Subject: Short screw jack for wagon repair

We need a short, heavy hand-worked screw jack. Our repair gangs will use it under axle boxes and wagon sills, and now and then to level a machine. We expect to take 3,000 a year.

It must lift 15 t (147 kN), go into a gap of 310 mm and raise the load by at least 110 mm. The foot has to stand wholly on a tie 200 mm wide, and the head has to stay within our flat jacking pads, which are 90 mm across. One man carries it in one hand, so 20 kg at most.

Wheels and frames close in on both sides. The man works from the front with the 25 mm round steel bar that he already has, 700 mm long. He can swing it up and down but not sideways, and in the worst places only through 35 degrees. At full load he shouldn't have to push with more than 650 N. The load must stay where it is when he lets go, overnight if need be, and he must be able to lower it in the same controlled way. Men will run it to the end of its travel without looking, so it has to stop by itself at both ends.

It lives outdoors in rain and ballast dust, and it gets dropped. Expect about five loaded lifts a day, with long standing in between. It should take grease where it wears fastest without being taken apart, and our depots must be able to replace worn parts.

We aim to pay 350 euros each. The maker is a railway equipment works. It can pay for shaped tooling on the main parts, but not for multi-stage press tools or automatic assembly.

# The design

**What the brief means in numbers**

The head carries 147 kN. The bar gives 650 N × 0.7 m = 455 N m at most, in short vertical strokes. Five lifts a day is light duty, so pressures can be higher than in a machine that runs all day. The 310 mm gap is the hardest limit, because stroke, nut and drive all stack up in it.

**Design decisions**

1. **A screw that turns without rising, under a ram that can't turn.** I choose a Tr 32 x 6 thread. Its lead angle is atan(6 / (π × 29)) = 3.8°, against a friction angle of about 6° at a coefficient of 0.10, so the load can't run it back. At 0.12 it needs 147 kN × 14.5 mm × tan(3.8° + 7.1°) = 410 N m.

2. **A bevel pair between bar and screw.** A ratchet lever straight on the screw is simpler, but it sweeps sideways into the wheels. It also needs 410 / 0.7 = 585 N for the thread alone, which leaves little for other friction or poor grease. A 1:1 bevel pair cures only the sweep. I take 2:1, with 9 and 18 teeth of module 5.5: the thread then asks for 293 N. With the friction of key, bearing and bushes I estimate 430 N, or about 300 N m at the socket, and up to 465 N if the pinion's bush drags more. The price is speed: one turn of the pinion lifts 3 mm.

3. **Rollers under the gear.** A plain thrust ring is cheaper. Even at a mean radius of 20 mm it adds 147 kN × 0.12 × 20 mm = 350 N m at the screw, or 250 N at the bar, which then needs over 650 N in all. A bought 81114 roller bearing, 70 x 95 x 18, has a static rating of 345 kN, 2.3 times the load.

4. **A gear shaped like a cup.** If the nut stopped above the gear's teeth, it would stand 90 mm over the ground. The gear's hub is therefore hollow and reaches down through the bearing, and the nut sinks into it to 32 mm. Without this the jack would be 331 mm high. The stack is now 8 mm under the screw, 24 of spigot and collar, 84 of nut, 125 of stroke, 18 of screw end for the stop nut, 1 of room and 13 of head: 273 mm.

5. **A nut of 14 turns.** The thread pressure is 147 kN / (14 × 273 mm²) = 38 MPa. In the lowest 10 mm of travel the screw's relief leaves about 12 turns engaged, or 45 MPa. Handbooks give 17 to 25 MPa for steady use. Reaching 25 MPa takes 22 turns and 48 mm more height, or 321 mm. Cutting the stroke to the bare 110 mm brings that to 306 mm, which leaves only 4 mm to get the jack under a load. The higher pressure stays open: the nut is replaceable, but a wear test must show its life, or it needs a larger thread. It is hard-drawn phosphor bronze and carries the ram on a 24 mm flange. Two pins and the friction on that flange take the torque.

6. **A hollow ram with one key.** The ram is 54.85 mm in a 55 mm bore, guided over 60 mm. At full lift 36 mm of ram and the nut's 24 mm flange are still in the guide. If the head turns freely under the load, the key takes 410 N m / 25 mm = 16 kN, about 68 MPa on its flank.

7. **Stops inside the screw and nut.** Going down, the nut lands on the screw's collar. Going up, it meets a pinned castle nut. Neither thrust reaches the housing.

8. **A reversible ratchet with 13 teeth.** One tooth is 27.7°, plus 2° of slack. Ten teeth would need 36° before any slack. The pawl has two noses, and a sprung plunger holds in whichever one the thumb selects. An O-ring on the pinion shaft drags in its bush, so that the idle wheel stays still while the pawl clicks back. The pawl's pin has a head outside and a circlip behind the inner cheek. With a press fit alone it could work out, and the bar would then give way under the man's push, so that he could fall.

9. **One cast housing.** A weldment needs foot, body, gear box, neck, handle and lugs cut, joined and then machined. The price decides for a single ductile iron casting, which also stands being dropped better than grey iron. The 20 kg limit holds its round back wall to 5 mm.

10. **An adjustable cover.** The price also decides for gear teeth forged to shape instead of cut. They vary more, so the mesh must be adjustable. The cover slides 0.5 mm up or down in its bolt holes, an upright bolt sets it, and two tongues take the side force.

11. **A base plug.** The load goes from the bearing through a steel plug to the ground. The plug screws into the 155 mm foot and also holds the bush that takes the gear's side force. Over the whole foot, the pressure is 147 kN / 18,900 mm² = 7.8 MPa.

**Making**

- Housing, cover, lever socket: sand-cast ductile iron, machined and painted. They need draft, fillets and stock on the seats.
- Ram: forged C45, turned; keyway milled and its flanks induction-hardened; shank ground.
- Screw and stop nut: turned from hardened and tempered 42CrMo4 bar.
- Bevel gear and pinion: 16MnCr5, forged with their teeth, turned, case-hardened, ground on the seats.
- Ratchet wheel: turned, milled, broached and case-hardened. Pawl: forged, milled, reamed and case-hardened.
- Ram key, pawl pin, plunger: turned, with flats milled where needed.
- Lifting nut and pinion bush: turned from phosphor bronze. Base plug: turned from S355.
- Nameplate: laser-cut brass. Spring: coiled.
- Bought: thrust bearing, gear bush, O-ring, circlips, grease nipples, pins, rivets and fasteners.

**Assembly**

1. Put the ram key into the neck from inside and fit its nut.
2. Pin the lifting nut, wind it onto the screw, fit stop nut and cross pin, and press the nut into the ram. Fit the ram's nipple.
3. Grease this unit and lower it through the neck. Add gear and circlip from below.
4. Fit the bearing, then the base plug with its bush, and lock the plug.
5. Fit bush, mesh bolt, nipple and the pinion with its O-ring to the cover. Bolt the cover on with the mesh set, and tighten the lock nut.
6. Load the socket with spring, plunger, wheel, pawl, pawl pin and the pin's circlip. Slide it onto the shaft and fit the split pin.
7. Rivet on the nameplate, run the full stroke both ways and proof-load.

**Check against the brief**

- 15 t: met for the screw under a central load: its neck sees 386 MPa combined, and 42CrMo4 of this size yields at 650 MPa. Not shown for the nut: the ram's seat on it sees 205 MPa, and its wall 230 MPa, or 265 MPa in the lowest 10 mm of travel, so 55 mm hard-drawn bar must be certified well above that, or nut and ram made larger. A load 20 mm off centre, at the edge of the head's flat, can put over 400 MPa on the raised ram round its nut. C45 of this size yields at 370 MPa at best, so the ram needs a stronger steel before that load is tested. The pinion's tooth root, at an estimated 700 MPa with its notch, is to be tested.
- Gap of 310 mm: met, 273 mm. Lift of 110 mm: met, 125 mm.
- Foot on a 200 mm tie: met for size, 155 mm. At 7.8 MPa a softwood tie may crush under the full load, and then needs a steel plate on it. Head within 90 mm: met, 79 mm.
- 20 kg: met, 17.6 kg calculated. That is still heavy for one hand.
- 25 mm bar: met, with a 25.5 mm hole 46 mm deep.
- 35° of vertical swing: 29.7° at the socket, with the jack turned so that its socket points to the man. Play at the wheel's hexagon and the bar, and the bar's bend, bring it to about 33°, so it is to be tested; if it misses, the hexagon must fit closer. The jack then takes 245 mm across, and the railway must say whether it has that room.
- 650 N: to be tested. I estimate 430 to 465 N, and over 500 N with poor grease. This is above the 400 N of EN 1494, which stays open: if that binds the railway, the bevel pair needs a higher ratio.
- Holds when let go: met by the lead angle while the thread's friction stays over 0.064, to be tested under vibration. The thread is the only safeguard; there is no holding pawl or safety nut. A badly worn nut could strip and drop the load, so the depots check its play on the screw every three months, until the wear test allows longer. They turn the empty jack's socket down to the stop by hand, reverse the pawl and turn it up. If it makes a third of a turn, or 1 mm of play, before a dial gauge on the head moves, they change the nut. With 1 mm worn off, the nut's thread is still 2.73 mm thick at the screw's edge. Over 12 turns it then sees 147 kN / (12 × π × 32 × 2.73 mm²) = 45 MPa in shear and 6 × 147 kN × 1.5 mm / (12 × π × 32 × 2.73² mm³) = 147 MPa in bending, or 166 MPa combined. Half as much again on one turn makes 249 MPa, so the 1 mm limit holds only once the bronze's yield is shown.
- Controlled lowering: met, by the same pumping with the pawl reversed.
- Stops at both ends: in place; a full pull into them is to be tested.
- Greasing: met for the lifting thread and pinion bush, by two nipples. The keyway is greased by hand with the ram up; gears and rollers are repacked at overhaul.
- Replaceable parts: met. With cover, plug and circlip off, screw and ram lift out, and the nut can be drawn from the ram.
- Rain, dust, drops and wear: to be tested. Close fits keep only coarse dust out, as the ram has no wiper, and the plug's drain hole empties only the space under the gear. The neck needs a wiper, and the gear room a drain above the plug; neither is in the model yet. The nut, at 38 to 45 MPa, and the single key are the likely wear points.
- 350 euros: not costed; quotes must settle it. The single casting, forged teeth and bought bearing serve it. Patterns and forging dies suit 3,000 a year, without press tools or automatic assembly.

One smaller trade-off remains: the mesh bolt can be reached only with a hand spanner.

design.py (build123d, millimetres) builds the pieces and their assembly, and ends with product, the parts list, where each made piece names the folder of its shop programs. Its other words: bodies: what moves as one, the first standing still; joins: how the copies of a body hold; joints: a tree, each at 0 in the pose drawn; after: joints that move first; holds_by: the pair that keeps a setting, or hand, or load; flexible: thin and springy; stops: copies that meet at the end of a range; couples: gears, screws, belts and cables; followers: pushed along until they touch; springs: their two ends; order: each copy with the way it comes from, and how far; show: about six seconds of the product at work; set: formed after fitting; carries: the load of its use; yearly: how many are made in a year; spec: the ratings, loads, sizes and flows of such a product. Part 1 of 2:

FILE: design.py
"""Ratchet journal jack, 15 t: a lever socket and pawl turn a bevel pair and a screw, which lifts a keyed ram."""
import math

from build123d import *


# Housing: heights from the ground, depths from the screw's axis toward the cover
FOOT_R, BODY_R, NECK_R, BEAD_R, BEAD_ROUND = 77.5, 63.5, 35, 39, 7.5
SHOULDER_Z, NECK_Z, BEAD_Z, TOP_Z = 161, 175, 200, 217
SHAFT_Z, FACE, DRAFT = 104, 67, 1
BOX_W, BOX_H, BOX_R = 126.6, 117, 9
ROOM_R, ROOM_TOP, WINDOW, CORE_R, WALL = 58.5, 156, (106, 100, 38), (52, 24.5), 6
FOOT_ROOM, SLEEVE_R, GUIDE_Z = (66, 39), 35.5, 157  # the ram's guide runs on down into the gear room
BORE_D, KEY_Z, KEY_BOSS_D, KEY_BOSS = 55, 195, 32, 43
HANDLE_X, HANDLE_Z, HANDLE_BEND, HANDLE_R, GRIP_R = 100.5, (45.5, 143.5), 26, 8.75, 11
LUG_W, LUG_Z, LUG_REACH, LUG_SLOT, LUG_SEAT = 28, (25, 35, 42), 91, 9, 78
MESH_Y, MESH_BOLT_L = 86, 45
BOLT_X, BOLT_Z, BOLT_D, BOLT_L, BOLT_TAP, BOLT_DRILL = 50, 42, 8, 25, 16, 21
PLATE_AXES, PLATE_T, PLATE_Y, RIVET_Z, RIVET_D, RIVET_L, RIVET_HOLE = (24, 34), 0.8, 35, 29, 2.5, 6, 2.9

# Base plug: thrust roller bearing 81114 (ISO 104, static rating 345 kN) over a wrapped bush (ISO 3547) that takes the teeth's side force
PLUG_D, PLUG_PITCH, PLUG_H, PLUG_RELIEF = 112, 2, 24, 4
FLANGE_D, FLANGE_H, LOCK_Z, LOCK_D = 124, 10, 6, 6
SPANNER_R, SPANNER_D, SPANNER_DEPTH, DRAIN_R, DRAIN_D = 51, 8, 6, 24, 4
PLUG_FLOOR, TOWER_R, TOWER_TOP, GEAR_BUSH_D, GEAR_BUSH_L = 7, 50, 42, 75, 30
BEARING_Z, BEARING_BORE, BEARING_OD, BEARING_H, ROLLER_D, ROLLERS = 38, 70, 95, 18, 7.5, 24
GEAR_Z, HUB_Z = BEARING_Z + BEARING_H, PLUG_FLOOR + 1

# Bevel pair, 2 : 1, forged with stub teeth; the gear's hub is a cup, into which the ram sinks
MODULE, PINION_TEETH, GEAR_TEETH, PRESSURE_ANGLE = 5.5, 9, 18, 25
ADDENDUM, DEDENDUM, SHIFT, TOOTH_L, BACKLASH, FORGE_DRAFT = 4.9, 6.3, 1.4, 19, 0.8, 5
GEAR_RIM, GEAR_BACK_R, GEAR_WELL_R, CLIP_ROOM_D, CLIP_ROOM_H = 10, 46, 28.5, 40, 4
PINION_BACK, PINION_HUB_D = 55, 36

# Screw and nut, Tr 32 x 6 (ISO 2904): the nut's 14 turns run between the screw's collar and a castle nut on its top
SCREW_D, LEAD, SCREW_ROOT, NUT_BORE, NUT_ROOT, THREAD_TIP, THREAD_ANGLE = 32, 6, 25, 26, 33, 2, 30
SPIGOT_AF, SPIGOT_D, SPIGOT_L, COLLAR_D, COLLAR_H, RELIEF_D, RELIEF_L = 30, 34, 18, 44, 6, 24.8, 6
CLIP_D, CLIP_GROOVE_W, CLIP_Z = 28, 1.6, 2.3  # DIN 471
NUT_D, NUT_L, NUT_FLANGE, NUT_BLEND, NUT_GRIP_D, NUT_GRIP = 41, 60, 24, 1.5, 40, 10
DOWEL_D, DOWEL_HOLE, DOWEL_L, DOWEL_SEAT, DOWEL_X = 5, 4.98, 40, 10, 21.5
STOP_D, STOP_H, CASTLE_W, CASTLE_H, CASTLE_CUTS = 34, 16, 5.2, 6, 3
STUD_D, STUD_PITCH, STUD_L, STUD_PLAIN, STOP_PIN_D, STOP_PIN_L, STOP_PIN_Z, CENTRE_L = 24, 1.5, 18, 3, 5, 32, 13, 4
SCREW_Z, PRESS, STROKE, LIFT = HUB_Z, 0.07, 125, 12
COLLAR_TOP = SPIGOT_L + COLLAR_H
RAM_CLOSED = SCREW_Z + COLLAR_TOP + NUT_FLANGE
RAM_Z, STOP_Z = RAM_CLOSED + LIFT, RAM_CLOSED + STROKE + NUT_L

# Ram: heights from its lower end
RAM_D, RAM_BORE, RAM_BORE_L, RAM_NIPPLE_Z = BORE_D - 0.15, 35, 204, 178
NUT_ROOM_L = NUT_L + 0.2  # the nut seats on its flange alone; the ram's shoulder backs its top only in an overload
HEAD_Z, HEAD_R, HEAD_H, HEAD_BLEND = 197, 39.5, 16, 7
CROWN_R, CROWN = 20, 4
KEY_W, KEYWAY_FLOOR, KEYWAY_END = 13, 22.5, 190
KEY_L, KEY_DROP, KEY_BACK = 60, 8.5, 31  # the key is as long as the guide
STEM_D, STEM_PITCH, STEM_END = 12, 1.75, 59

# Cover and pinion shaft: depths from the screw's axis
COVER_W, COVER_H, COVER_T, PAD_D, PAD_H, BOLT_HOLE = 124, 116.5, 8, 22, 11, 9
TONGUE_X, TONGUE_L, TONGUE_H, TONGUE_PLAY, TONGUE_SEAT = (47, 54.5), 24, 5, 0.1, (42, 8)
BOSS_R, BOSS_END, BUSH_D, BUSH_FLANGE_D, BUSH_FLANGE, BUSH_LEAD = (25.5, 23.5), 114.5, 34, 38, 3, 0.8
NIPPLE_Y, GREASE_W, GREASE_DEPTH, GREASE_HOLE = 93, 4.15, 0.8, 3
COVER_LUG_R, COVER_LUG_TOP, COVER_LUG_H = 10, 44, 13
SHAFT_D, HEX_AF, END_D, SHAFT_END, RUN = 28, 24, 22, 167, 0.08  # journal and hexagon
RING_D, RING_CORD, RING_Y, RING_GROOVE = 24, 2.5, 106, 3.15  # O-ring
SPLIT_D, SPLIT_Y = 4, 157.2

# Ratchet: about the shaft, x along the socket's tube
SOCKET_Y, SOCKET_W, GAP_W, GAP_X, GAP_R, SOCKET_ANGLE = 135, 40, 21, 33.5, 3, 37
CHEEK_R, LOBE_R, TUBE_R, TUBE_BEAD_R, TUBE_END, RIB_R, RIB_END = 28, 11.5, 17, 19.5, 83, 9, 85
BAR_HOLE, BAR_DEPTH, BAR_LEAD = 25.5, 46, 3  # for a 25 mm lever bar
WHEEL_R, WHEEL_W, WHEEL_TEETH, NOTCH_W, NOTCH_ROOT, NOTCH_R = 27.5, 20.6, 13, 6, 23, 2.1
PIVOT_R, PIVOT_ANGLE, PIN_D, PIN_HEAD = 40, -86, 12, (14, 6)
PIN_CLIP = (11.5, 1, 3.3, 1.8, 1.7, 3, 2.5)  # DIN 471, 12 x 1: groove, thickness, lugs' height, ring's width, plier holes, lugs' width, gap
PAWL_W, TOOTH = 20, 360 / WHEEL_TEETH
ROCK, SLACK, TAIL, TAIL_ANGLE = 12, 2, 29, 48
PAWL_EYE_R = PIVOT_R - WHEEL_R - 0.5  # the pawl's eye just clears the teeth
NOSE_ANGLE = 1.5 * TOOTH - SLACK
POCKET_D, POCKET_END, PLUNGER_R, PLUNGER_L = 8, 70, 3.9, 22
PLUNGER_X = (TAIL * math.sin(math.radians(TAIL_ANGLE)) + PLUNGER_R) / math.sin(math.radians(TAIL_ANGLE + ROCK)) - PLUNGER_R
SPRING_D, SPRING_WIRE, SPRING_FREE = 7.5, 0.6, 32  # light, so that the pawl doesn't drag the idle drive back
SPRING_L = POCKET_END - PLUNGER_X - PLUNGER_L
SHAFT_TURN = SOCKET_ANGLE + PIVOT_ANGLE - NOSE_ANGLE + 3 * TOOTH

# Circlip DIN 471 and grease nipples DIN 71412
EXTERNAL_CIRCLIP_T = 1.5  # ring thickness
EXTERNAL_CIRCLIP_LUG = 4.7  # height of the lugs, across the ring
EXTERNAL_CIRCLIP_B = 3.2  # ring's width opposite the gap
EXTERNAL_CIRCLIP_HOLE = 2  # plier holes
EXTERNAL_CIRCLIP_WIDE = 4  # width of a lug, along the ring
EXTERNAL_CIRCLIP_GROOVE = 26.6  # groove diameter
EXTERNAL_CIRCLIP_GAP = 4.2  # gap between the lugs, fitted
GREASE_NIPPLE_D = 6  # thread, major diameter
GREASE_NIPPLE_DEEP = 5.5  # length of the thread
GREASE_NIPPLE_AF = 7  # hexagon, across flats
GREASE_NIPPLE_BODY = 3  # height of the hexagon
GREASE_NIPPLE_ANGLE = 0  # the head's lean from the thread's axis
GREASE_NIPPLE_Z = 3  # height at which the head's axis leaves the thread's
GREASE_NIPPLE_OUT = 0  # along the head's axis to its foot
GREASE_NIPPLE_HEAD = 6.5  # diameter of the head's bead, which the coupler grips

UP = (Align.CENTER, Align.CENTER, Align.MIN)
DOWN = (Align.CENTER, Align.CENTER, Align.MAX)
FRONT = Pos(0, 0, SHAFT_Z) * Rot(90, 0, 0)
PAWL_SEAT = Rot(0, 0, PIVOT_ANGLE + 90) * Pos(0, -PIVOT_R)
PLATE_SEAT = Pos(-BOX_W / 2, 0, SHAFT_Z) * Rot(0, 0, DRAFT) * Pos(0, -PLATE_Y) * Rot(90, -90, 0)
RAM_NIPPLE = Pos(0, RAM_D / 2, RAM_NIPPLE_Z) * Rot(-90, 0, 0)
COVER_NIPPLE = Pos(BOSS_R[0] - 0.5, 0, NIPPLE_Y - FACE) * Rot(0, 90, 0)
DOWELS = [(-DOWEL_X, 0), (DOWEL_X, 0)]
BOLTS = [(x, z) for z in (BOLT_Z, -BOLT_Z) for x in (-BOLT_X, BOLT_X)]
RIVETS = [(0, RIVET_Z), (0, -RIVET_Z)]


def tan(angle):
    return math.tan(math.radians(angle))


def polar(r, angle):
    return Vector(r, 0).rotate(Axis.Z, angle)


def outline(points, plane=Plane.XY):
    """A face through corners (x, y); a third number is the corner's radius or, if negative, its chamfer."""
    with BuildSketch() as sketch:
        Polygon(*[p[:2] for p in points], align=None)
        for x, y, size in (p for p in points if len(p) == 3):
            (fillet if size > 0 else chamfer)(sketch.vertices().sort_by_distance((x, y, 0))[0], abs(size))
    return plane * sketch.face()


def belt(circles):
    """A face whose edge runs anticlockwise round circles (x, y, radius); a negative radius is a hollow."""
    runs = []
    for (*a, ra), (*b, rb) in zip(circles, circles[1:] + circles[:1]):
        way = Vector(*b) - Vector(*a)
        out = way.normalized().rotate(Axis.Z, -math.degrees(math.acos((ra - rb) / way.length)))
        runs.append((Vector(*a) + out * ra, Vector(*b) + out * rb))
    with BuildSketch() as sketch:
        with BuildLine():
            for (a, b), (c, _) in zip(runs, runs[1:] + runs[:1]):
                Line(a, b)
                TangentArc(b, c, tangent=b - a)
        make_face()
    return sketch.face()


def turned(points, axis=Axis.Z):
    """A round body from its half section: (r, z) about Z, or (x, r) about X."""
    with BuildPart() as body:
        revolve(outline(points, Plane.XZ if axis == Axis.Z else Plane.XY), axis)
    return body.part


def drilled(d, start, end):
    """A blind hole along z, with the drill's point."""
    return turned([(0, start), (d / 2, start), (d / 2, end), (0, end + d / 2 * tan(31))])


def thread_grooves(root_d, crest_d, start, turns):
    """The trapezoidal thread's groove, one solid a turn."""
    root, past = root_d / 2, crest_d / 2 + math.copysign(0.3, crest_d - root_d)
    mouth = THREAD_TIP / 2 + abs(past - root) * tan(THREAD_ANGLE / 2)
    section = outline([(root, -THREAD_TIP / 2), (past, -mouth), (past, mouth), (root, THREAD_TIP / 2)], Plane.XZ)
    groove = Solid.sweep(section, Wire([Edge.make_helix(LEAD, LEAD, root)]), is_frenet=True)
    return [Pos(0, 0, start + k * LEAD) * groove for k in range(turns)]


def shift(teeth):
    """The pinion's teeth stand further out, and the gear's further in, so that the pinion isn't undercut."""
    return SHIFT if teeth == PINION_TEETH else -SHIFT


def cone_point(teeth, mate, along, height):
    """(r, z) on a bevel gear whose apex is the origin: along is 1 at the heel, height is over the pitch cone."""
    cone = math.atan2(teeth, mate)
    return (along * (MODULE * teeth / 2 + height * math.cos(cone)), along * (MODULE * mate / 2 - height * math.sin(cone)))


TOE = 1 - TOOTH_L / (MODULE / 2 * math.hypot(PINION_TEETH, GEAR_TEETH))


def tooth_gaps(teeth, mate, first):
    """The gaps of a bevel gear: involutes on the back cone that run toward the apex."""
    cone, pressure = math.atan2(teeth, mate), math.radians(PRESSURE_ANGLE)
    pitch_r = MODULE * teeth / 2 / math.cos(cone)
    base_r, floor, tip = pitch_r * math.cos(pressure), shift(teeth) - DEDENDUM, shift(teeth) + ADDENDUM + 0.8
    low, flank = max(shift(teeth) - ADDENDUM, base_r + 0.4 - pitch_r), []
    for height in (low + (tip - low) * (k / 5) ** 1.5 for k in range(6)):
        roll = math.acos(base_r / (pitch_r + height))
        half = (math.pi * MODULE + BACKLASH - 4 * shift(teeth) * math.tan(pressure)) / 4 / pitch_r + math.tan(roll) - roll - math.tan(pressure) + pressure
        flank.append(((pitch_r + height) * math.cos(half) - pitch_r, (pitch_r + height) * math.sin(half)))
    root = (floor, flank[0][1] - (flank[0][0] - floor) * tan(16))
    with BuildSketch() as gap:
        with BuildLine():
            Polyline((floor, 0), root, flank[0])
            Spline(*flank)
            Polyline(flank[-1], (tip + 1, flank[-1][1]), (tip + 1, 0))
            mirror(about=Plane.XZ)
        make_face()
        fillet([v for v in gap.vertices().group_by(Axis.X)[0] if abs(v.Y) > 1], 1.5)
    r, z = cone_point(teeth, mate, 1, 0)
    ends = [Plane((k * r, 0, k * z), x_dir=(z, 0, -r), z_dir=(r, 0, z)) * gap.wire().transform_geometry(Matrix([[k, 0, 0, 0], [0, k, 0, 0], [0, 0, k, 0]])) for k in (TOE - 0.12, 1.3)]
    solid = Solid.make_loft(ends, ruled=True)
    return [Rot(0, 0, first + k * 360 / teeth) * solid for k in range(teeth)]


def housing_outside():
    with BuildPart() as body:
        add(turned([(0, 0), (FOOT_R, 0), (FOOT_R, 19, 16), (BODY_R, 43, 12), (BODY_R, SHOULDER_Z, 5), (NECK_R, NECK_Z, 7),
                    (NECK_R, BEAD_Z, 3), (BEAD_R, BEAD_Z + 4, 5), (BEAD_R, TOP_Z, BEAD_ROUND), (0, TOP_Z)]))
        low, high = SHAFT_Z - BOX_H / 2, SHAFT_Z + BOX_H / 2
        for depth, sill, eaves, ridge in ((0, low - 2, SHOULDER_Z - 1, NECK_Z - 1), (FACE, low, high - 0.5, high)):  # gear box under a hipped roof
            half = BOX_W / 2 - depth * tan(DRAFT)
            with BuildSketch(Plane.XZ.offset(depth)):
                add(outline([(-half, sill, BOX_R), (half, sill, BOX_R), (half, eaves, BOX_R), (28, ridge, 40), (-28, ridge, 40), (-half, eaves, BOX_R)]))
        loft(ruled=True)
        with Locations(Plane.XZ * Pos(0, KEY_Z, 20)):  # key boss
            Cone(KEY_BOSS_D / 2 + 1, KEY_BOSS_D / 2, KEY_BOSS - 20, align=UP)
        fillet(body.faces().filter_by(Axis.Y).sort_by_distance((0, -KEY_BOSS, KEY_Z))[0].edges(), 2)
        low, tip, high = LUG_Z
        for depth, half, bottom, top in ((55, LUG_W / 2 + 2, low - 2.5, high), (LUG_REACH, LUG_W / 2, low - 1.5, tip)):  # lugs of the mesh bolt
            with BuildSketch(Plane.XZ.offset(depth)):
                add(outline([(-half, bottom), (half, bottom), (half, top, 4), (-half, top, 4)]))
        loft(ruled=True)
        low, high = HANDLE_Z
        with BuildLine(Plane.XZ) as path:  # handle, thicker in the grip
            FilletPolyline((-ROOM_R - 1, high), (-HANDLE_X, high), (-HANDLE_X, low), (-ROOM_R - 1, low), radius=HANDLE_BEND)
        line = path.wire()
        for t in (k / 28 for k in range(29)):
            with BuildSketch(Plane(line @ t, x_dir=(0, 1, 0), z_dir=line % t)):
                Circle(HANDLE_R + (GRIP_R - HANDLE_R) * math.sin(math.pi * t) ** 2 + 5 * abs(2 * t - 1) ** 12)
        loft()
    return body.part


def housing_room():
    """The cored room for the gears, open to the foot, the neck and the cover."""
    foot, neck = CORE_R
    with BuildPart() as room:
        add(turned([(0, 0), (foot, 0), (foot, PLUG_H + 1), (FOOT_ROOM[0], PLUG_H + 1, 2), (ROOM_R, FOOT_ROOM[1], 10), (ROOM_R, ROOM_TOP, 6),
                    (SLEEVE_R + 1, ROOM_TOP + 10, 3), (SLEEVE_R, GUIDE_Z, 2), (neck, GUIDE_Z), (neck, TOP_Z), (0, TOP_Z)]))
        with BuildSketch(Plane(FRONT)):
            RectangleRounded(*WINDOW)
        extrude(amount=FACE)
        with BuildPart():  # the corners are hollow behind the bolts
            with BuildSketch(Plane(FRONT).offset(3)):
                RectangleRounded(BOX_W - 2 * WALL - 2, BOX_H - 2 * WALL, 6)
            fillet(extrude(amount=FACE - BOLT_DRILL - 9).edges().group_by(Axis.Y)[0], 3)
    return room.part


def make_housing():
    with BuildPart() as housing:
        add(housing_outside())
        add(housing_room(), mode=Mode.SUBTRACT)
        add(turned([(0, 0), (FLANGE_D / 2, 0), (FLANGE_D / 2, FLANGE_H), (PLUG_D / 2 + 0.5, FLANGE_H), (PLUG_D / 2, FLANGE_H + 0.5), (PLUG_D / 2, PLUG_H + 4), (0, PLUG_H + 4)]), mode=Mode.SUBTRACT)
        with Locations((0, 0, ROOM_TOP)):
            Cylinder(BORE_D / 2, TOP_Z, align=UP, mode=Mode.SUBTRACT)
            Box(KEY_W, KEY_BACK, TOP_Z, align=(Align.CENTER, Align.MAX, Align.MIN), mode=Mode.SUBTRACT)  # seat of the ram key
        with Locations(Plane.XZ * Pos(0, KEY_Z)):
            Cylinder(STEM_D / 2 + 0.25, FACE, align=UP, mode=Mode.SUBTRACT)
        with Locations((0, -LUG_SEAT, LUG_Z[0])):
            Box(2 * LUG_W, 20, 5, align=(Align.CENTER, Align.MAX, Align.MAX), mode=Mode.SUBTRACT)
        with Locations((0, -MESH_Y + LUG_SLOT / 2, LUG_Z[0] - 1)):
            Box(LUG_SLOT, 20, 20, align=(Align.CENTER, Align.MAX, Align.MIN), mode=Mode.SUBTRACT)
        with Locations(FRONT * Pos(0, 0, FACE)), Locations(*BOLTS):
            Cylinder(BOLT_D / 2, BOLT_TAP, align=DOWN, mode=Mode.SUBTRACT)
            Cylinder(3.4, BOLT_DRILL, align=DOWN, mode=Mode.SUBTRACT)
        with BuildSketch(Plane(FRONT).offset(FACE)):  # seats of the cover's tongues
            RectangleRounded(2 * TONGUE_X[1], *TONGUE_SEAT)
        extrude(amount=-TONGUE_H - 0.5, mode=Mode.SUBTRACT)
        with Locations(PLATE_SEAT), Locations(*RIVETS):
            Cylinder(RIVET_D / 2, 2 * (WALL + 3), mode=Mode.SUBTRACT)
        with Locations(Plane.ZX * Pos(LOCK_Z, 0)):
            Cylinder(LOCK_D / 2, FOOT_R + 1, align=UP, mode=Mode.SUBTRACT)  # base locking screw
    return housing.part


def cover_outside():
    """z runs outward from the joint face."""
    with BuildPart() as cover:
        with BuildSketch():
            RectangleRounded(COVER_W, COVER_H, BOX_R)
        extrude(amount=COVER_T, taper=2)
        fillet(cover.edges().group_by(Axis.Z)[-1], 2.5)
        add(turned([(0, 1), (37, 1), (37, COVER_T), (BOSS_R[0], COVER_T, 10), (BOSS_R[1], BOSS_END - FACE), (0, BOSS_END - FACE)]))
        with Locations(*[(x, y, 4) for x, y in BOLTS]):
            Cone(PAD_D / 2 + 0.5, PAD_D / 2 - 0.5, PAD_H - 4, align=UP)
        with BuildPart() as lug:  # for the mesh bolt
            extrude(Plane.XZ.offset(COVER_LUG_TOP - 1.8) * belt([(0, MESH_Y - FACE, COVER_LUG_R), (-COVER_LUG_R, 3, 1), (COVER_LUG_R, 3, 1)]), amount=COVER_LUG_H + 1.8, dir=(0, -1, 0))
            draft(lug.faces().filter_by(Plane.XZ), Plane.XY.offset(MESH_Y - FACE), 1.5)
    return cover.part


def make_cover():
    with BuildPart() as cover:
        add(cover_outside())
        inner, outer = TONGUE_X[0], TONGUE_X[1] - TONGUE_PLAY / 2
        with GridLocations(inner + outer, 0, 2, 1):  # two tongues take the teeth's side force, and let the cover slide up and down
            Box(outer - inner, TONGUE_L, TONGUE_H, align=DOWN)
        add(turned([(0, 0), (BUSH_D / 2 + BUSH_LEAD, 0), (BUSH_D / 2, BUSH_LEAD), (BUSH_D / 2, BOSS_END), (0, BOSS_END)]), mode=Mode.SUBTRACT)
        with Locations(*BOLTS):  # their play sets the mesh, and ends before the teeth can jam
            Cylinder(BOLT_HOLE / 2, PAD_H, align=UP, mode=Mode.SUBTRACT)
        with Locations(COVER_NIPPLE):
            Cylinder(GREASE_NIPPLE_D / 2, BUSH_D / 2, align=DOWN, mode=Mode.SUBTRACT)
        with Locations((0, -COVER_LUG_TOP, COVER_T + 2)):  # seat of the lock nut
            Box(30, 4, 30, align=(Align.CENTER, Align.MIN, Align.MIN), mode=Mode.SUBTRACT)
        with Locations(Plane.XZ.offset(COVER_LUG_TOP - 1) * Pos(0, MESH_Y - FACE)):
            Cylinder(BOLT_D / 2, 20, align=UP, mode=Mode.SUBTRACT)
    return cover.part

def socket_outside():
    """z = 0 lies between the cheeks."""
    pivot = polar(PIVOT_R, PIVOT_ANGLE)
    with BuildPart() as socket:
        extrude(belt([(0, 0, CHEEK_R), (pivot.X, pivot.Y, LOBE_R), (33, -33.5, -16), (18, 5, 23)]), amount=SOCKET_W / 2, taper=DRAFT)
        fillet(socket.edges().group_by(Axis.Z)[-1], 2)
        mirror(about=Plane.XY)
        add(turned([(25, 0), (25, TUBE_R + 2), (50, TUBE_R, 60), (TUBE_END - 9.5, TUBE_R, 2), (TUBE_END - 7, TUBE_BEAD_R, 3), (TUBE_END, TUBE_BEAD_R, 3), (TUBE_END, 0)], Axis.X))
        add(PAWL_SEAT * turned([(26, 0), (27, RIB_R), (RIB_END, RIB_R, 8), (RIB_END + 1, 0)], Axis.X))
        extrude(outline([(20, -5), (30, -38), (RIB_END - 1, -33), (TUBE_END - 2, -5)]), amount=7.5, both=True, taper=3)
    return socket.part

def make_socket():
    with BuildPart() as socket:
        add(socket_outside())
        extrude(outline([(-40, -GAP_W / 2), (GAP_X, -GAP_W / 2, GAP_R), (GAP_X, GAP_W / 2, GAP_R), (-40, GAP_W / 2)], Plane.XZ), amount=60, both=True, mode=Mode.SUBTRACT)
        Cylinder(SHAFT_D / 2, SOCKET_W, align=DOWN, mode=Mode.SUBTRACT)
        Cylinder(END_D / 2, SOCKET_W, align=UP, mode=Mode.SUBTRACT)
        with Locations(PAWL_SEAT):
            Cylinder(PIN_D / 2, 2 * SOCKET_W, mode=Mode.SUBTRACT)
        with Locations(PAWL_SEAT * Rot(0, 90, 0) * Pos(0, 0, 20)):
            Cylinder(POCKET_D / 2, POCKET_END - 20, align=UP, mode=Mode.SUBTRACT)
        with Locations(Plane.YZ.offset(TUBE_END - BAR_DEPTH)):
            Cylinder(BAR_HOLE / 2, TUBE_END, align=UP, mode=Mode.SUBTRACT)
        with Locations(Plane.YZ.offset(TUBE_END)):  # leads the bar in
            Cone(BAR_HOLE / 2, BAR_HOLE / 2 + BAR_LEAD * tan(30), BAR_LEAD, align=DOWN, mode=Mode.SUBTRACT)
    return socket.part


RAM_TOP = HEAD_Z + HEAD_H + CROWN
RAM_OUTSIDE = [(RAM_D / 2, 0, -0.3), (RAM_D / 2, HEAD_Z, HEAD_BLEND), (HEAD_R, HEAD_Z, 4), (HEAD_R, HEAD_Z + HEAD_H, 4), (CROWN_R, RAM_TOP)]
GRIP_Z = NUT_L - NUT_GRIP
RAM_INSIDE = [(NUT_D / 2, 0, -NUT_BLEND), (NUT_D / 2, GRIP_Z - 1), (NUT_GRIP_D / 2, GRIP_Z), (NUT_GRIP_D / 2, NUT_ROOM_L, 0.45), (RAM_BORE / 2, NUT_ROOM_L)]
DOWEL_GROOVE_D, DOWEL_GROOVE_L = DOWEL_D + 0.2, DOWEL_L - DOWEL_SEAT + 2


def make_ram():
    with BuildPart() as ram:
        add(turned([*RAM_OUTSIDE, (0, RAM_TOP), (0, RAM_BORE_L), (RAM_BORE / 2, RAM_BORE_L), *RAM_INSIDE[::-1]]))
        with BuildSketch(Plane.XZ.offset(KEYWAY_FLOOR)):
            SlotOverall(2 * KEYWAY_END, KEY_W, rotation=90)
        extrude(amount=10, mode=Mode.SUBTRACT)
        with Locations(*DOWELS):
            add(drilled(DOWEL_GROOVE_D, 0, DOWEL_GROOVE_L), mode=Mode.SUBTRACT)
        with Locations(RAM_NIPPLE):  # leads grease onto the thread, over the nut
            Cylinder(GREASE_NIPPLE_D / 2, RAM_D / 2, align=DOWN, mode=Mode.SUBTRACT)
    return ram.part


THREAD_FROM, THREAD_END = COLLAR_TOP + 4, STOP_Z - SCREW_Z
SCREW_L, NUT_PHASE = THREAD_END + STUD_L, (SCREW_Z + THREAD_FROM + LEAD / 2 - RAM_Z) % LEAD
NUT_SLIP_R, NUT_GRIP_R = (NUT_D - RUN) / 2, (NUT_GRIP_D + PRESS) / 2
NUT_OUTSIDE = [(NUT_GRIP_R, NUT_L, -0.6), (NUT_GRIP_R, GRIP_Z - 1), (NUT_SLIP_R, GRIP_Z - 2), (NUT_SLIP_R, 0, NUT_BLEND), (RAM_D / 2, 0, -0.3), (RAM_D / 2, -NUT_FLANGE)]
NUT_MOUTH = (NUT_BORE / 2, -NUT_FLANGE, -3.7)  # countersunk past the thread's root


def make_nut():
    """Its flange takes the ram's load. Two pins carry the torque; they enter the ram before the short press fit at the top grips."""
    with BuildPart() as nut:
        add(turned([*NUT_OUTSIDE, NUT_MOUTH, (NUT_BORE / 2, NUT_L)]))
        add(thread_grooves(NUT_ROOT, NUT_BORE, NUT_PHASE - NUT_FLANGE - 2 * LEAD, (NUT_FLANGE + NUT_L) // LEAD + 3), mode=Mode.SUBTRACT)
        with Locations(*DOWELS):
            add(drilled(DOWEL_HOLE, -NUT_FLANGE, DOWEL_GROOVE_L), mode=Mode.SUBTRACT)
            add(drilled(DOWEL_GROOVE_D, -NUT_FLANGE, -DOWEL_SEAT), mode=Mode.SUBTRACT)  # the pin slides in as far as its seat
        with Locations((0, -KEYWAY_FLOOR)):  # the ram's keyway runs on through the flange
            Box(KEY_W, 10, 2 * NUT_L, align=(Align.CENTER, Align.MAX, Align.CENTER), mode=Mode.SUBTRACT)
    return nut.part


SPIGOT_FROM, HEX_PLAY = CLIP_Z + CLIP_GROOVE_W, 0.2
SCREW_TAIL = [(CLIP_D / 2, 0, -0.5), (CLIP_D / 2, CLIP_Z), (EXTERNAL_CIRCLIP_GROOVE / 2, CLIP_Z), (EXTERNAL_CIRCLIP_GROOVE / 2, SPIGOT_FROM)]
SCREW_SPIGOT = [(SPIGOT_D / 2, SPIGOT_FROM, -1), (SPIGOT_D / 2, SPIGOT_L, 0.5), (COLLAR_D / 2, SPIGOT_L), (COLLAR_D / 2, COLLAR_TOP)]
SCREW_RELIEF = [(RELIEF_D / 2, COLLAR_TOP, 1.5), (RELIEF_D / 2, COLLAR_TOP + RELIEF_L, 1.5), (SCREW_D / 2, COLLAR_TOP + RELIEF_L + 4)]
SCREW_TOP = [(SCREW_D / 2, THREAD_END, -1), (STUD_D / 2, THREAD_END, 0.8), (STUD_D / 2, SCREW_L, -1)]
SCREW_TURNS = (THREAD_END - THREAD_FROM) // LEAD + 1
STOP_BORE = [(NUT_BORE / 2, 0), (NUT_BORE / 2, STUD_PLAIN - 1), (STUD_D / 2, STUD_PLAIN), (STUD_D / 2, STOP_H)]


def make_screw():
    """Its hexagon slides into the gear, and a circlip keeps it there."""
    with BuildPart() as screw:
        add(turned([(0, 0), *SCREW_TAIL, *SCREW_SPIGOT, *SCREW_RELIEF, *SCREW_TOP, (CENTRE_L * tan(30), SCREW_L), (0, SCREW_L - CENTRE_L)]))
        add(thread_grooves(SCREW_ROOT, SCREW_D, THREAD_FROM, SCREW_TURNS), mode=Mode.SUBTRACT)
        with BuildSketch():
            Circle(COLLAR_D)
            RegularPolygon((SPIGOT_AF - HEX_PLAY) / 2, 6, major_radius=False, mode=Mode.SUBTRACT)
        extrude(amount=SPIGOT_L, mode=Mode.SUBTRACT)
        with Locations(Plane.YZ * Pos(0, THREAD_END + STOP_PIN_Z)):
            Cylinder(STOP_PIN_D / 2, STOP_D, mode=Mode.SUBTRACT)
    return screw.part


def make_stop_nut():
    """Castellated: it is run down, and eased back until a slot meets the screw's cross hole."""
    with BuildPart() as stop:
        add(turned([*STOP_BORE, (STOP_D / 2, STOP_H, -1), (STOP_D / 2, 0)]))
        with Locations((0, 0, STOP_H)), PolarLocations(0, CASTLE_CUTS, angular_range=180):
            Box(2 * STOP_D, CASTLE_W, CASTLE_H, align=DOWN, mode=Mode.SUBTRACT)
    return stop.part


def gear_cone(along, height):
    r, z = cone_point(GEAR_TEETH, PINION_TEETH, along, height - SHIFT)
    return r, SHAFT_Z - GEAR_Z - z


def gear_teeth():
    """The toothed rim as forged; z = 0 is the back, which lies on the bearing."""
    toe, heel = gear_cone(TOE, -DEDENDUM - 1), gear_cone(1, ADDENDUM)
    rim = heel[0] + (heel[1] - GEAR_RIM) * tan(FORGE_DRAFT)
    with BuildPart() as teeth:
        add(turned([(0, 0), (GEAR_BACK_R, 0), (rim - 0.3, GEAR_RIM - 3, 3), (rim, GEAR_RIM), heel, gear_cone(TOE, ADDENDUM), toe, (0, toe[1])]))
        with Locations(Pos(0, 0, SHAFT_Z - GEAR_Z) * Rot(180, 0, 0)):
            add(tooth_gaps(GEAR_TEETH, PINION_TEETH, 90), mode=Mode.SUBTRACT)
    return teeth.part


GEAR_SEAT, HUB_END, GEAR_TOP = SCREW_Z + SPIGOT_L - GEAR_Z, HUB_Z - GEAR_Z, 35
GEAR_WELL, JOURNAL_R = GEAR_SEAT + COLLAR_H - 1, (BEARING_BORE - RUN) / 2
HUB = [(JOURNAL_R, HUB_END, -0.8), (JOURNAL_R, -8), (BEARING_BORE / 2, -7), (BEARING_BORE / 2, 0, 0.8)]
GEAR_WELL_SECTION = [(GEAR_WELL_R, GEAR_TOP), (GEAR_WELL_R, GEAR_WELL, 3), (COLLAR_D / 2 + 0.6, GEAR_WELL), (COLLAR_D / 2 + 0.6, GEAR_SEAT, 0.5)]
CLIP_ROOM = [(CLIP_ROOM_D / 2, HUB_END), (CLIP_ROOM_D / 2, HUB_END + CLIP_ROOM_H, 0.8)]


def make_gear():
    with BuildPart() as gear:
        add(gear_teeth())
        add(turned([(0, HUB_END + CLIP_ROOM_H), *CLIP_ROOM[::-1], *HUB, (BEARING_BORE / 2 + 2, 0), (0, 1)]))
        add(turned([(0, GEAR_TOP), *GEAR_WELL_SECTION, (0, GEAR_SEAT)]), mode=Mode.SUBTRACT)
        with BuildSketch():
            RegularPolygon(SPIGOT_AF / 2, 6, major_radius=False)
        extrude(amount=HUB_END, mode=Mode.SUBTRACT)
    return gear.part


def pinion_cone(along, height):
    return cone_point(PINION_TEETH, GEAR_TEETH, along, height + SHIFT)


def pinion_teeth():
    """The toothed head as forged; the origin is the apex, on the screw's axis."""
    toe, heel = pinion_cone(TOE, -DEDENDUM - 1), pinion_cone(1, ADDENDUM)
    with BuildPart() as teeth:
        add(turned([(0, toe[1]), toe, pinion_cone(TOE, ADDENDUM), heel, (heel[0] + (PINION_BACK - heel[1]) * tan(FORGE_DRAFT), PINION_BACK), (0, PINION_BACK)]))
        add(tooth_gaps(PINION_TEETH, GEAR_TEETH, -90 - SHAFT_TURN + 180 / PINION_TEETH), mode=Mode.SUBTRACT)
    return teeth.part


HEX_FROM, HEX_TO = SOCKET_Y - GAP_W / 2, SOCKET_Y + WHEEL_W / 2 - 0.3
PINION_SHAFT = [((END_D - RUN) / 2, SHAFT_END, 2), ((END_D - RUN) / 2, HEX_TO, 0.5), ((SHAFT_D - RUN) / 2, HEX_TO), ((SHAFT_D - RUN) / 2, FACE - BUSH_FLANGE, 1.2),
                (PINION_HUB_D / 2, FACE - BUSH_FLANGE), (PINION_HUB_D / 2, PINION_BACK, 1.2), (PINION_HUB_D / 2 + 2, PINION_BACK)]


def make_pinion():
    with BuildPart() as pinion:
        add(pinion_teeth())
        add(turned([(0, SHAFT_END), *PINION_SHAFT, (0, PINION_BACK - 1)]))
        with BuildSketch(Plane.XY.offset(HEX_FROM)):
            Circle(SHAFT_D)
            RegularPolygon((HEX_AF - HEX_PLAY) / 2, 6, major_radius=False, mode=Mode.SUBTRACT)
        extrude(amount=GAP_W + 1, mode=Mode.SUBTRACT)
        with Locations(Pos(0, 0, SPLIT_Y) * Rot(90, 0, 0)):
            Cylinder(SPLIT_D / 2, SHAFT_D, mode=Mode.SUBTRACT)
        with BuildSketch(Plane.XY.offset(RING_Y)):  # groove of the friction ring
            Circle(SHAFT_D)
            Circle(RING_D / 2, mode=Mode.SUBTRACT)
        extrude(amount=RING_GROOVE / 2, both=True, mode=Mode.SUBTRACT)
    return pinion.part


BOSS_L, BUSH_BORE = BOSS_END - FACE, SHAFT_D + 0.05  # the bore closes to size as the bush is pressed in
BUSH_L, BUSH_R, GREASE_Z = BOSS_L - 0.5, (BUSH_D + PRESS) / 2, NIPPLE_Y - FACE
BUSH_OUTSIDE = [(BUSH_R, BUSH_L, -0.5), (BUSH_R, 0, 0.5), (BUSH_FLANGE_D / 2, 0), (BUSH_FLANGE_D / 2, -BUSH_FLANGE)]
BUSH_INSIDE = [(BUSH_BORE / 2, -BUSH_FLANGE, -1.3), (BUSH_BORE / 2, BUSH_L, -0.5)]


def make_bush():
    """Its flange takes the pinion's thrust. A groove leads the grease round to a hole, however the bush is turned."""
    with BuildPart() as bush:
        add(turned([*BUSH_OUTSIDE, *BUSH_INSIDE]))
        with BuildSketch(Plane.XY.offset(GREASE_Z)):
            Circle(BUSH_D)
            Circle(BUSH_R - GREASE_DEPTH, mode=Mode.SUBTRACT)
        extrude(amount=GREASE_W / 2, both=True, mode=Mode.SUBTRACT)
        with Locations(Plane.YZ * Pos(0, GREASE_Z)):
            Cylinder(GREASE_HOLE / 2, BUSH_D, align=UP, mode=Mode.SUBTRACT)
    return bush.part


PLUG_TOWER = [(TOWER_R, TOWER_TOP, -0.5), (TOWER_R, PLUG_H, 2)]
PLUG_OUTSIDE = [(PLUG_D / 2, PLUG_H, -1.5), (PLUG_D / 2, FLANGE_H + PLUG_RELIEF), (PLUG_D / 2 - 1.5, FLANGE_H + PLUG_RELIEF), (PLUG_D / 2 - 1.5, FLANGE_H), (FLANGE_D / 2 - 0.2, FLANGE_H, -0.6), (FLANGE_D / 2 - 0.2, 0)]
PLUG_INSIDE = [(BEARING_OD / 2, TOWER_TOP, -0.5), (BEARING_OD / 2, BEARING_Z, 0.5), (GEAR_BUSH_D / 2, BEARING_Z, -0.5), (GEAR_BUSH_D / 2, PLUG_FLOOR, 0.5)]


def make_plug():
    with BuildPart() as plug:
        add(turned([*PLUG_TOWER, *PLUG_OUTSIDE, (0, 0), (0, PLUG_FLOOR), *PLUG_INSIDE[::-1]]))
        with Locations((SPANNER_R, 0), (-SPANNER_R, 0)):  # for a pin spanner
            Cylinder(SPANNER_D / 2, SPANNER_DEPTH, align=UP, mode=Mode.SUBTRACT)
        with Locations((0, DRAIN_R)):  # lets water and old grease out
            Cylinder(DRAIN_D / 2, PLUG_FLOOR, align=UP, mode=Mode.SUBTRACT)
    return plug.part


RAM_KEY_W, KEY_T = KEY_W - 0.2, KEY_BACK - KEYWAY_FLOOR - 0.15
STEM = [(STEM_D / 2, STEM_END - KEY_BACK, 3), (STEM_D / 2, 0)]
KEY_OUTLINE = Pos(0, -KEY_DROP) * RectangleRounded(RAM_KEY_W, KEY_L, 2).face()


def make_ram_key():
    """z runs outward along the stem, from the key's back."""
    with BuildPart() as key:
        add(turned([(0, STEM_END - KEY_BACK), *STEM, (0, 0)]))
        extrude(KEY_OUTLINE, amount=-KEY_T)
    return key.part


def make_wheel():
    with BuildPart() as wheel:
        with BuildSketch():
            Circle(WHEEL_R)
            with PolarLocations(NOTCH_ROOT + 5, WHEEL_TEETH):
                RectangleRounded(10, NOTCH_W, NOTCH_R, mode=Mode.SUBTRACT)
            RegularPolygon(HEX_AF / 2, 6, major_radius=False, mode=Mode.SUBTRACT)
        extrude(amount=WHEEL_W / 2, both=True)
    return wheel.part


def pawl_outline():
    """In mid position about the pivot: a nose to each side of the wheel, and a pointed tail toward the plunger."""
    def nose(across, out, slack=0):
        return (Vector(across, -out).rotate(Axis.Z, -NOSE_ANGLE - slack) + (0, PIVOT_R)).rotate(Axis.Z, ROCK)

    half, hub, hollow = NOTCH_W / 2 - 0.02, 10, 3.2
    tip, tooth = nose(-half, NOTCH_ROOT - 0.1), nose(half, math.sqrt(WHEEL_R ** 2 - half ** 2), SLACK)
    valley, chin, heel, flank = tip + (tooth - tip) * 1.45, nose(-half, WHEEL_R + 5.5), nose(-1.5, 38), polar(7.5, TAIL_ANGLE)
    return outline([(TAIL, 0, 1), (TAIL - flank.X, flank.Y, hollow), (-chin.X, chin.Y, 1), (-tip.X, tip.Y, 1), (-valley.X, valley.Y, hollow),
                    (hub, hub + 0.5, 30), (0, PAWL_EYE_R, hub), (-hub, hub + 0.5, 30),
                    (valley.X, valley.Y, hollow), (tip.X, tip.Y, 1), (chin.X, chin.Y, 3), (heel.X, heel.Y, 2), (-3, -hub - 1.5, hub), (TAIL - 1.4 * flank.X, -1.4 * flank.Y, 4)])


def make_pawl():
    with BuildPart() as pawl:
        with BuildSketch():
            add(pawl_outline())
            Circle(PIN_D / 2, mode=Mode.SUBTRACT)
        extrude(amount=PAWL_W / 2, both=True)
    return pawl.part


PIN_SEAT = (SOCKET_W - GAP_W) / 2
PIN_END, PIN_CLIP_Z, PIN_GROOVE_W = -SOCKET_W - 3, -SOCKET_W - 1.2, 1.1  # the circlip lies behind the inner cheek
PIN_GROOVE = [((PIN_D - RUN) / 2, PIN_CLIP_Z), (PIN_CLIP[0] / 2, PIN_CLIP_Z), (PIN_CLIP[0] / 2, PIN_CLIP_Z + PIN_GROOVE_W), ((PIN_D - RUN) / 2, PIN_CLIP_Z + PIN_GROOVE_W)]
PIN_SECTION = [((PIN_D - RUN) / 2, PIN_END, -0.6), *PIN_GROOVE, ((PIN_D - RUN) / 2, -PIN_SEAT - 0.2), (PIN_D / 2 + 0.02, -PIN_SEAT + 0.3), (PIN_D / 2 + 0.02, 0), (PIN_HEAD[0] / 2, 0), (PIN_HEAD[0] / 2, PIN_HEAD[1], -1)]


def make_pawl_pin():
    """Its head and a circlip keep it in, even if the press fit works loose."""
    return turned([(0, PIN_END), *PIN_SECTION, (0, PIN_HEAD[1])])


def make_plunger():
    with BuildPart() as plunger:
        Cylinder(PLUNGER_R, PLUNGER_L, align=UP)
        fillet(plunger.edges().sort_by(Axis.Z)[0], PLUNGER_R - 0.01)
    return plunger.part


def make_spring():
    with BuildPart() as spring:
        Cylinder(SPRING_D / 2, SPRING_L, align=UP)
        Cylinder(SPRING_D / 2 - SPRING_WIRE, SPRING_L, align=UP, mode=Mode.SUBTRACT)
    return spring.part


def make_nameplate():
    with BuildPart() as plate:
        with BuildSketch():
            Ellipse(*PLATE_AXES)
            with Locations(*RIVETS):
                Circle(RIVET_HOLE / 2, mode=Mode.SUBTRACT)
        extrude(amount=PLATE_T)
    return plate.part


# Bought parts
def make_race(bore):
    thick = (BEARING_H - ROLLER_D) / 2
    return turned([(bore / 2, 0, 1), (BEARING_OD / 2, 0, 1), (BEARING_OD / 2, thick), (bore / 2, thick)])


def make_rollers():
    bore, rim = BEARING_BORE / 2 + 0.2, BEARING_OD / 2 - 0.5
    with BuildPart() as rollers:
        add(turned([(bore, -2.5), (rim, -2.5), (rim, 2.5), (bore, 2.5)]))
        with PolarLocations((BEARING_BORE + BEARING_OD) / 4 + 0.5, ROLLERS):
            Cylinder(ROLLER_D / 2 - 0.01, ROLLER_D, rotation=(0, 90, 0))
    return rollers.part


def make_gear_bush():
    return turned([(BEARING_BORE / 2, 0, -0.5), (GEAR_BUSH_D / 2, 0, -0.6), (GEAR_BUSH_D / 2, GEAR_BUSH_L, -0.6), (BEARING_BORE / 2, GEAR_BUSH_L, -0.5)])


def make_external_circlip_ring(groove=EXTERNAL_CIRCLIP_GROOVE, thick=EXTERNAL_CIRCLIP_T, lug=EXTERNAL_CIRCLIP_LUG, width=EXTERNAL_CIRCLIP_B,
                               hole=EXTERNAL_CIRCLIP_HOLE, wide=EXTERNAL_CIRCLIP_WIDE, gap=EXTERNAL_CIRCLIP_GAP):
    inner = groove / 2  # it sits on the groove's floor
    across = gap / 2 + wide / 2  # from the middle to a plier hole
    with BuildPart() as ring:
        with BuildSketch() as flat:
            with Locations((0, 0.2 * width)):
                Circle(inner + 0.8 * width)  # off centre: the ring thins towards its lugs
            with Locations((-across, -0.6 * inner), (across, -0.6 * inner)):
                Rectangle(wide, inner + lug, align=(Align.CENTER, Align.MAX))
            Circle(inner + lug, mode=Mode.INTERSECT)
            Circle(inner, mode=Mode.SUBTRACT)
            Rectangle(gap, inner + 2 * lug, align=(Align.CENTER, Align.MAX), mode=Mode.SUBTRACT)
            fillet(flat.vertices(), 0.15 * width)
            down = math.sqrt((inner + lug - hole) ** 2 - across**2)
            with Locations((-across, -down), (across, -down)):
                Circle(hole / 2, mode=Mode.SUBTRACT)  # for the pliers
        extrude(amount=thick)
    return ring.part

def make_friction_ring():
    """Squeezed by a fifth: its drag, about 0.5 N m, holds the idle shaft while the pawl clicks back, and it keeps the grease in."""
    return Torus((RING_D + RING_CORD) / 2, RING_CORD / 2)

def make_grease_nipple_nipple():
    lean = math.radians(GREASE_NIPPLE_ANGLE)
    along = (math.sin(lean), 0, math.cos(lean))
    with BuildPart() as nipple:
        Cylinder(GREASE_NIPPLE_D / 2, GREASE_NIPPLE_DEEP, align=(Align.CENTER, Align.CENTER, Align.MAX))
        chamfer(nipple.edges().group_by(Axis.Z)[0], 0.6)
        with BuildSketch():
            RegularPolygon(GREASE_NIPPLE_AF / 2, 6, major_radius=False, rotation=30)  # a flat faces +x
        extrude(amount=GREASE_NIPPLE_BODY)
        with BuildSketch(Plane(origin=(0, 0, GREASE_NIPPLE_Z), x_dir=(along[2], 0, -along[0]), z_dir=(0, -1, 0))):  # half the head
            f = GREASE_NIPPLE_OUT
            Polygon((0, 0), (3, 0), (3, f), (2.45, f + 1.4), (2.45, f + 2.8), (GREASE_NIPPLE_HEAD / 2, f + 3.8), (GREASE_NIPPLE_HEAD / 2, f + 4.9), (1.6, f + 7.5), (0, f + 7.5), align=None)
        revolve(axis=Axis((0, 0, GREASE_NIPPLE_Z), along))
        with Locations(Plane(origin=(0, 0, GREASE_NIPPLE_Z), x_dir=(along[2], 0, -along[0]), z_dir=along).offset(GREASE_NIPPLE_OUT + 7.5)):
            Cylinder(1, 1, mode=Mode.SUBTRACT)
            with Locations((0, 0, -0.9)):
                Sphere(0.9)  # the ball that closes it
        with Locations((0, 0, -GREASE_NIPPLE_DEEP)):
            Cylinder(1.25, GREASE_NIPPLE_DEEP + GREASE_NIPPLE_Z, align=(Align.CENTER, Align.CENTER, Align.MIN), mode=Mode.SUBTRACT)
    return nipple.part


def hexagon(across, height):
    with BuildPart() as body:
        with BuildSketch():
            RegularPolygon(across / 2, 6, major_radius=False)
        extrude(amount=height)
        add(turned([(0, 0), (0.5 * across, 0), (0.6 * across, 0.07 * across), (0.6 * across, height - 0.07 * across), (0.5 * across, height), (0, height)]), mode=Mode.INTERSECT)
    return body.part


def make_bolt(length):
    with BuildPart() as bolt:
        add(hexagon(13, 5.3))
        add(turned([(0, 0), (BOLT_D / 2, 0), (BOLT_D / 2, -length, -0.6), (0, -length)]))
    return bolt.part


def make_washer():
    return turned([(4.2, 0), (8, 0), (8, 1.6), (4.2, 1.6)])


def make_hex_nut(thread, across, height):
    with BuildPart() as nut:
        add(hexagon(across, height))
        Hole(thread / 2)
    return nut.part


def make_set_screw(length):
    with BuildPart() as screw:
        add(turned([(0, 0), (LOCK_D / 2, 0), (LOCK_D / 2, -length, -0.6), (0, -length)]))
        with BuildSketch():
            RegularPolygon(1.5, 6, major_radius=False)
        extrude(amount=-0.39 * length, mode=Mode.SUBTRACT)
    return screw.part


def make_dowel():
    return turned([(0, 0), (DOWEL_D / 2, 0, -0.5), (DOWEL_D / 2, DOWEL_L, -0.5), (0, DOWEL_L)])


def make_stop_pin():
    r = STOP_PIN_D / 2
    with BuildPart() as pin:
        add(turned([(r - 1, 0), (r, 0, -0.5), (r, STOP_PIN_L, -0.5), (r - 1, STOP_PIN_L)]))
        Box(r, 0.6, STOP_PIN_L, align=(Align.MAX, Align.CENTER, Align.MIN), mode=Mode.SUBTRACT)
    return pin.part


def make_rivet():
    return turned([(0, -RIVET_L), (RIVET_D / 2, -RIVET_L, -0.3), (RIVET_D / 2, 0), (2.2, 0), (2.2, 1.5, 1.4), (0, 1.5)])


def make_split_pin():
    """Along y through the shaft's end, with its legs bent round the shaft."""
    wire, gap, bend, wrap = 0.45 * SPLIT_D, 0.04, 2.2, END_D / 2 + 2.2
    knee = Vector(bend + gap, -math.sqrt((wrap - bend) ** 2 - (bend + gap) ** 2))
    with BuildPart() as pin:
        with BuildLine() as path:
            leg = Line((gap, END_D / 2 - 0.2), (gap, knee.Y))
            turn = TangentArc(leg @ 1, knee.normalized() * wrap, tangent=(0, -1))
            TangentArc(turn @ 1, polar(wrap, -10), tangent=turn % 1)
            neck = TangentArc(leg @ 0, (1.2, END_D / 2 + 1.7), tangent=(0, 1))
            TangentArc(neck @ 1, (0, END_D / 2 + 4.4), tangent=neck % 1)
        with BuildSketch(Plane.XZ):
            Circle(wire)
            with Locations((gap - wire, 0)):
                Rectangle(2 * wire, 2 * wire, mode=Mode.SUBTRACT)
        sweep(path=path.wire())
        split(bisect_by=Plane.YZ.offset(-1e-3))
        mirror(about=Plane.YZ)
    return pin.part


SHAFT = FRONT * Rot(0, 0, SHAFT_TURN)
LEVER = FRONT * Pos(0, 0, SOCKET_Y) * Rot(0, 0, SOCKET_ANGLE)
PIVOT = LEVER * PAWL_SEAT
POCKET = PIVOT * Rot(0, 90, 0)
COVER = FRONT * Pos(0, 0, FACE)

if __name__ == "__main__":
    bolt, washer, rivet, dowel, nipple = make_bolt(BOLT_L), make_washer(), make_rivet(), make_dowel(), make_grease_nipple_nipple()
    assembly = Compound(children=[
        Location() * make_housing(),  # Housing-1
        Location() * make_plug(),  # Base plug-1
        Location((0, FLANGE_D / 2 - 0.2 + 12, LOCK_Z), (-90, 0, 0)) * make_set_screw(12),  # Base locking screw-1
        Pos(0, 0, PLUG_FLOOR) * make_gear_bush(),  # Gear bush-1
        Pos(0, 0, BEARING_Z) * make_race(BEARING_BORE + 2),  # Bearing lower plate-1
        Pos(0, 0, BEARING_Z + BEARING_H / 2) * make_rollers(),  # Bearing rollers-1
        Location((0, 0, GEAR_Z), (180, 0, 0)) * make_race(BEARING_BORE),  # Bearing upper plate-1
        Pos(0, 0, GEAR_Z) * make_gear(),  # Bevel gear-1
        Pos(0, 0, SCREW_Z + CLIP_Z) * make_external_circlip_ring(),  # Screw circlip-1
        Pos(0, 0, SCREW_Z) * make_screw(),  # Lifting screw-1
        Pos(0, 0, RAM_Z) * make_nut(),  # Lifting nut-1
        Pos(0, 0, RAM_Z) * make_ram(),  # Ram-1
        *[Pos(x, y, RAM_Z - DOWEL_SEAT) * dowel for x, y in DOWELS],  # Nut pin
        Pos(0, 0, STOP_Z) * make_stop_nut(),  # Stop nut-1
        Location((-STOP_PIN_L / 2, 0, STOP_Z + STOP_PIN_Z), (0, 90, 0)) * make_stop_pin(),  # Stop pin-1
        Location((0, -KEY_BACK, KEY_Z), (90, 0, 0)) * make_ram_key(),  # Ram key-1
        Location((0, -KEY_BOSS, KEY_Z), (90, 0, 0)) * make_hex_nut(STEM_D, 18, 10.8),  # Key nut-1
        COVER * make_cover(),  # Gear cover-1
        COVER * make_bush(),  # Pinion bush-1
        *[place * nipple for place in (Pos(0, 0, RAM_Z) * RAM_NIPPLE, COVER * COVER_NIPPLE)],  # Grease nipple
        *[COVER * Pos(x, y, PAD_H) * washer for x, y in BOLTS],  # Cover washer
        *[COVER * Pos(x, y, PAD_H + 1.6) * bolt for x, y in BOLTS],  # Cover bolt
        Location((0, -MESH_Y, LUG_Z[0]), (180, 0, 0)) * make_bolt(MESH_BOLT_L),  # Mesh bolt-1
        Pos(0, -MESH_Y, SHAFT_Z - COVER_LUG_TOP) * make_hex_nut(BOLT_D, 13, 4),  # Mesh lock nut-1
        SHAFT * make_pinion(),  # Bevel pinion-1
        SHAFT * Pos(0, 0, RING_Y) * make_friction_ring(),  # Friction ring-1
        SHAFT * Pos(0, 0, SOCKET_Y) * make_wheel(),  # Ratchet wheel-1
        SHAFT * Pos(0, 0, SPLIT_Y) * make_split_pin(),  # Split pin-1
        LEVER * make_socket(),  # Lever socket-1
        PIVOT * Rot(0, 0, -ROCK) * make_pawl(),  # Pawl-1
        PIVOT * Pos(0, 0, SOCKET_W / 2) * make_pawl_pin(),  # Pawl pin-1
        PIVOT * Pos(0, 0, SOCKET_W / 2 + PIN_CLIP_Z) * make_external_circlip_ring(*PIN_CLIP),  # Pawl pin circlip-1
        POCKET * Pos(0, 0, PLUNGER_X) * make_plunger(),  # Plunger-1
        POCKET * Pos(0, 0, PLUNGER_X + PLUNGER_L) * make_spring(),  # Plunger spring-1
        PLATE_SEAT * make_nameplate(),  # Nameplate-1
        *[PLATE_SEAT * Pos(x, y, PLATE_T) * rivet for x, y in RIVETS],  # Drive rivet
    ])


def at(place, z=0):
    return list((place * Pos(0, 0, z)).position)


def way(place):
    return list(Plane(place).z_dir)


def put(copies, source=None, travel=60, **more):
    return {"put": copies.split(", "), **({"from": source, "travel": travel} if source else {}), **more}


def copies(name, count):
    return ", ".join(f"{name}-{k + 1}" for k in range(count))


def move(seconds, **joints):
    return {"move": joints, "seconds": seconds}


def pump(done):
    """A working stroke of two teeth, and the return, on which the pawl clicks over them."""
    steps = [move(0.6, drive=done + 2 * TOOTH)]
    for start in (done, done + TOOTH):
        steps += [move(0.03, back=start + SLACK), move(0.05, back=start + 7, pawl=RIDE), move(0.15, back=start + TOOTH + SLACK), move(0.04, pawl=0)]
    return [*steps, move(0.05, back=done + 2 * TOOTH)]


RATIO = PINION_TEETH / GEAR_TEETH
RISE = RATIO * LEAD / 360  # mm of lift for a degree of the lever
RATED, HAND, BAR_L = 147000, 650, 700  # newtons at the head, and at most on the user's lever bar
DRIVE_TORQUE = 300  # N m at the socket under the rated load, at a friction of 0.12 in thread, key and bushes: 430 N on the bar
RUN_UP, RIDE = 4 * TOOTH + 8 * 360, 7.5
OUT, IN, ABOVE, BELOW = [0, -1, 0], [0, 1, 0], [0, 0, 1], [0, 0, -1]
IRON = {"material": "ductile iron", "finish": "#3d3938 paint"}
HARD = {"material": "case-hardening steel 16MnCr5", "finish": "blackened steel"}
TOUGH = {"material": "alloy steel 42CrMo4", "finish": "bright steel"}  # bar bought hardened and tempered
BRONZE = {"material": "phosphor bronze", "finish": "bronze"}  # hard-drawn CuSn8
BLACK = {"finish": "blackened steel"}
BEARING = {"bought": "cylindrical roller thrust bearing 81114, 70 x 95 x 18", "material": "bearing steel 100Cr6", "finish": "ground steel"}

product = {
    "name": "Ratchet journal jack, 15 t",
    "yearly": 3000,
    "pieces": {
        "Housing": {"folder": "housing", **IRON, "threads": [{"male": False, "d": PLUG_D, "pitch": PLUG_PITCH, "from": [0, 0, FLANGE_H], "to": [0, 0, PLUG_H + 1]}]},
        "Gear cover": {"folder": "gear_cover", **IRON},
        "Lever socket": {"folder": "lever_socket", **IRON},
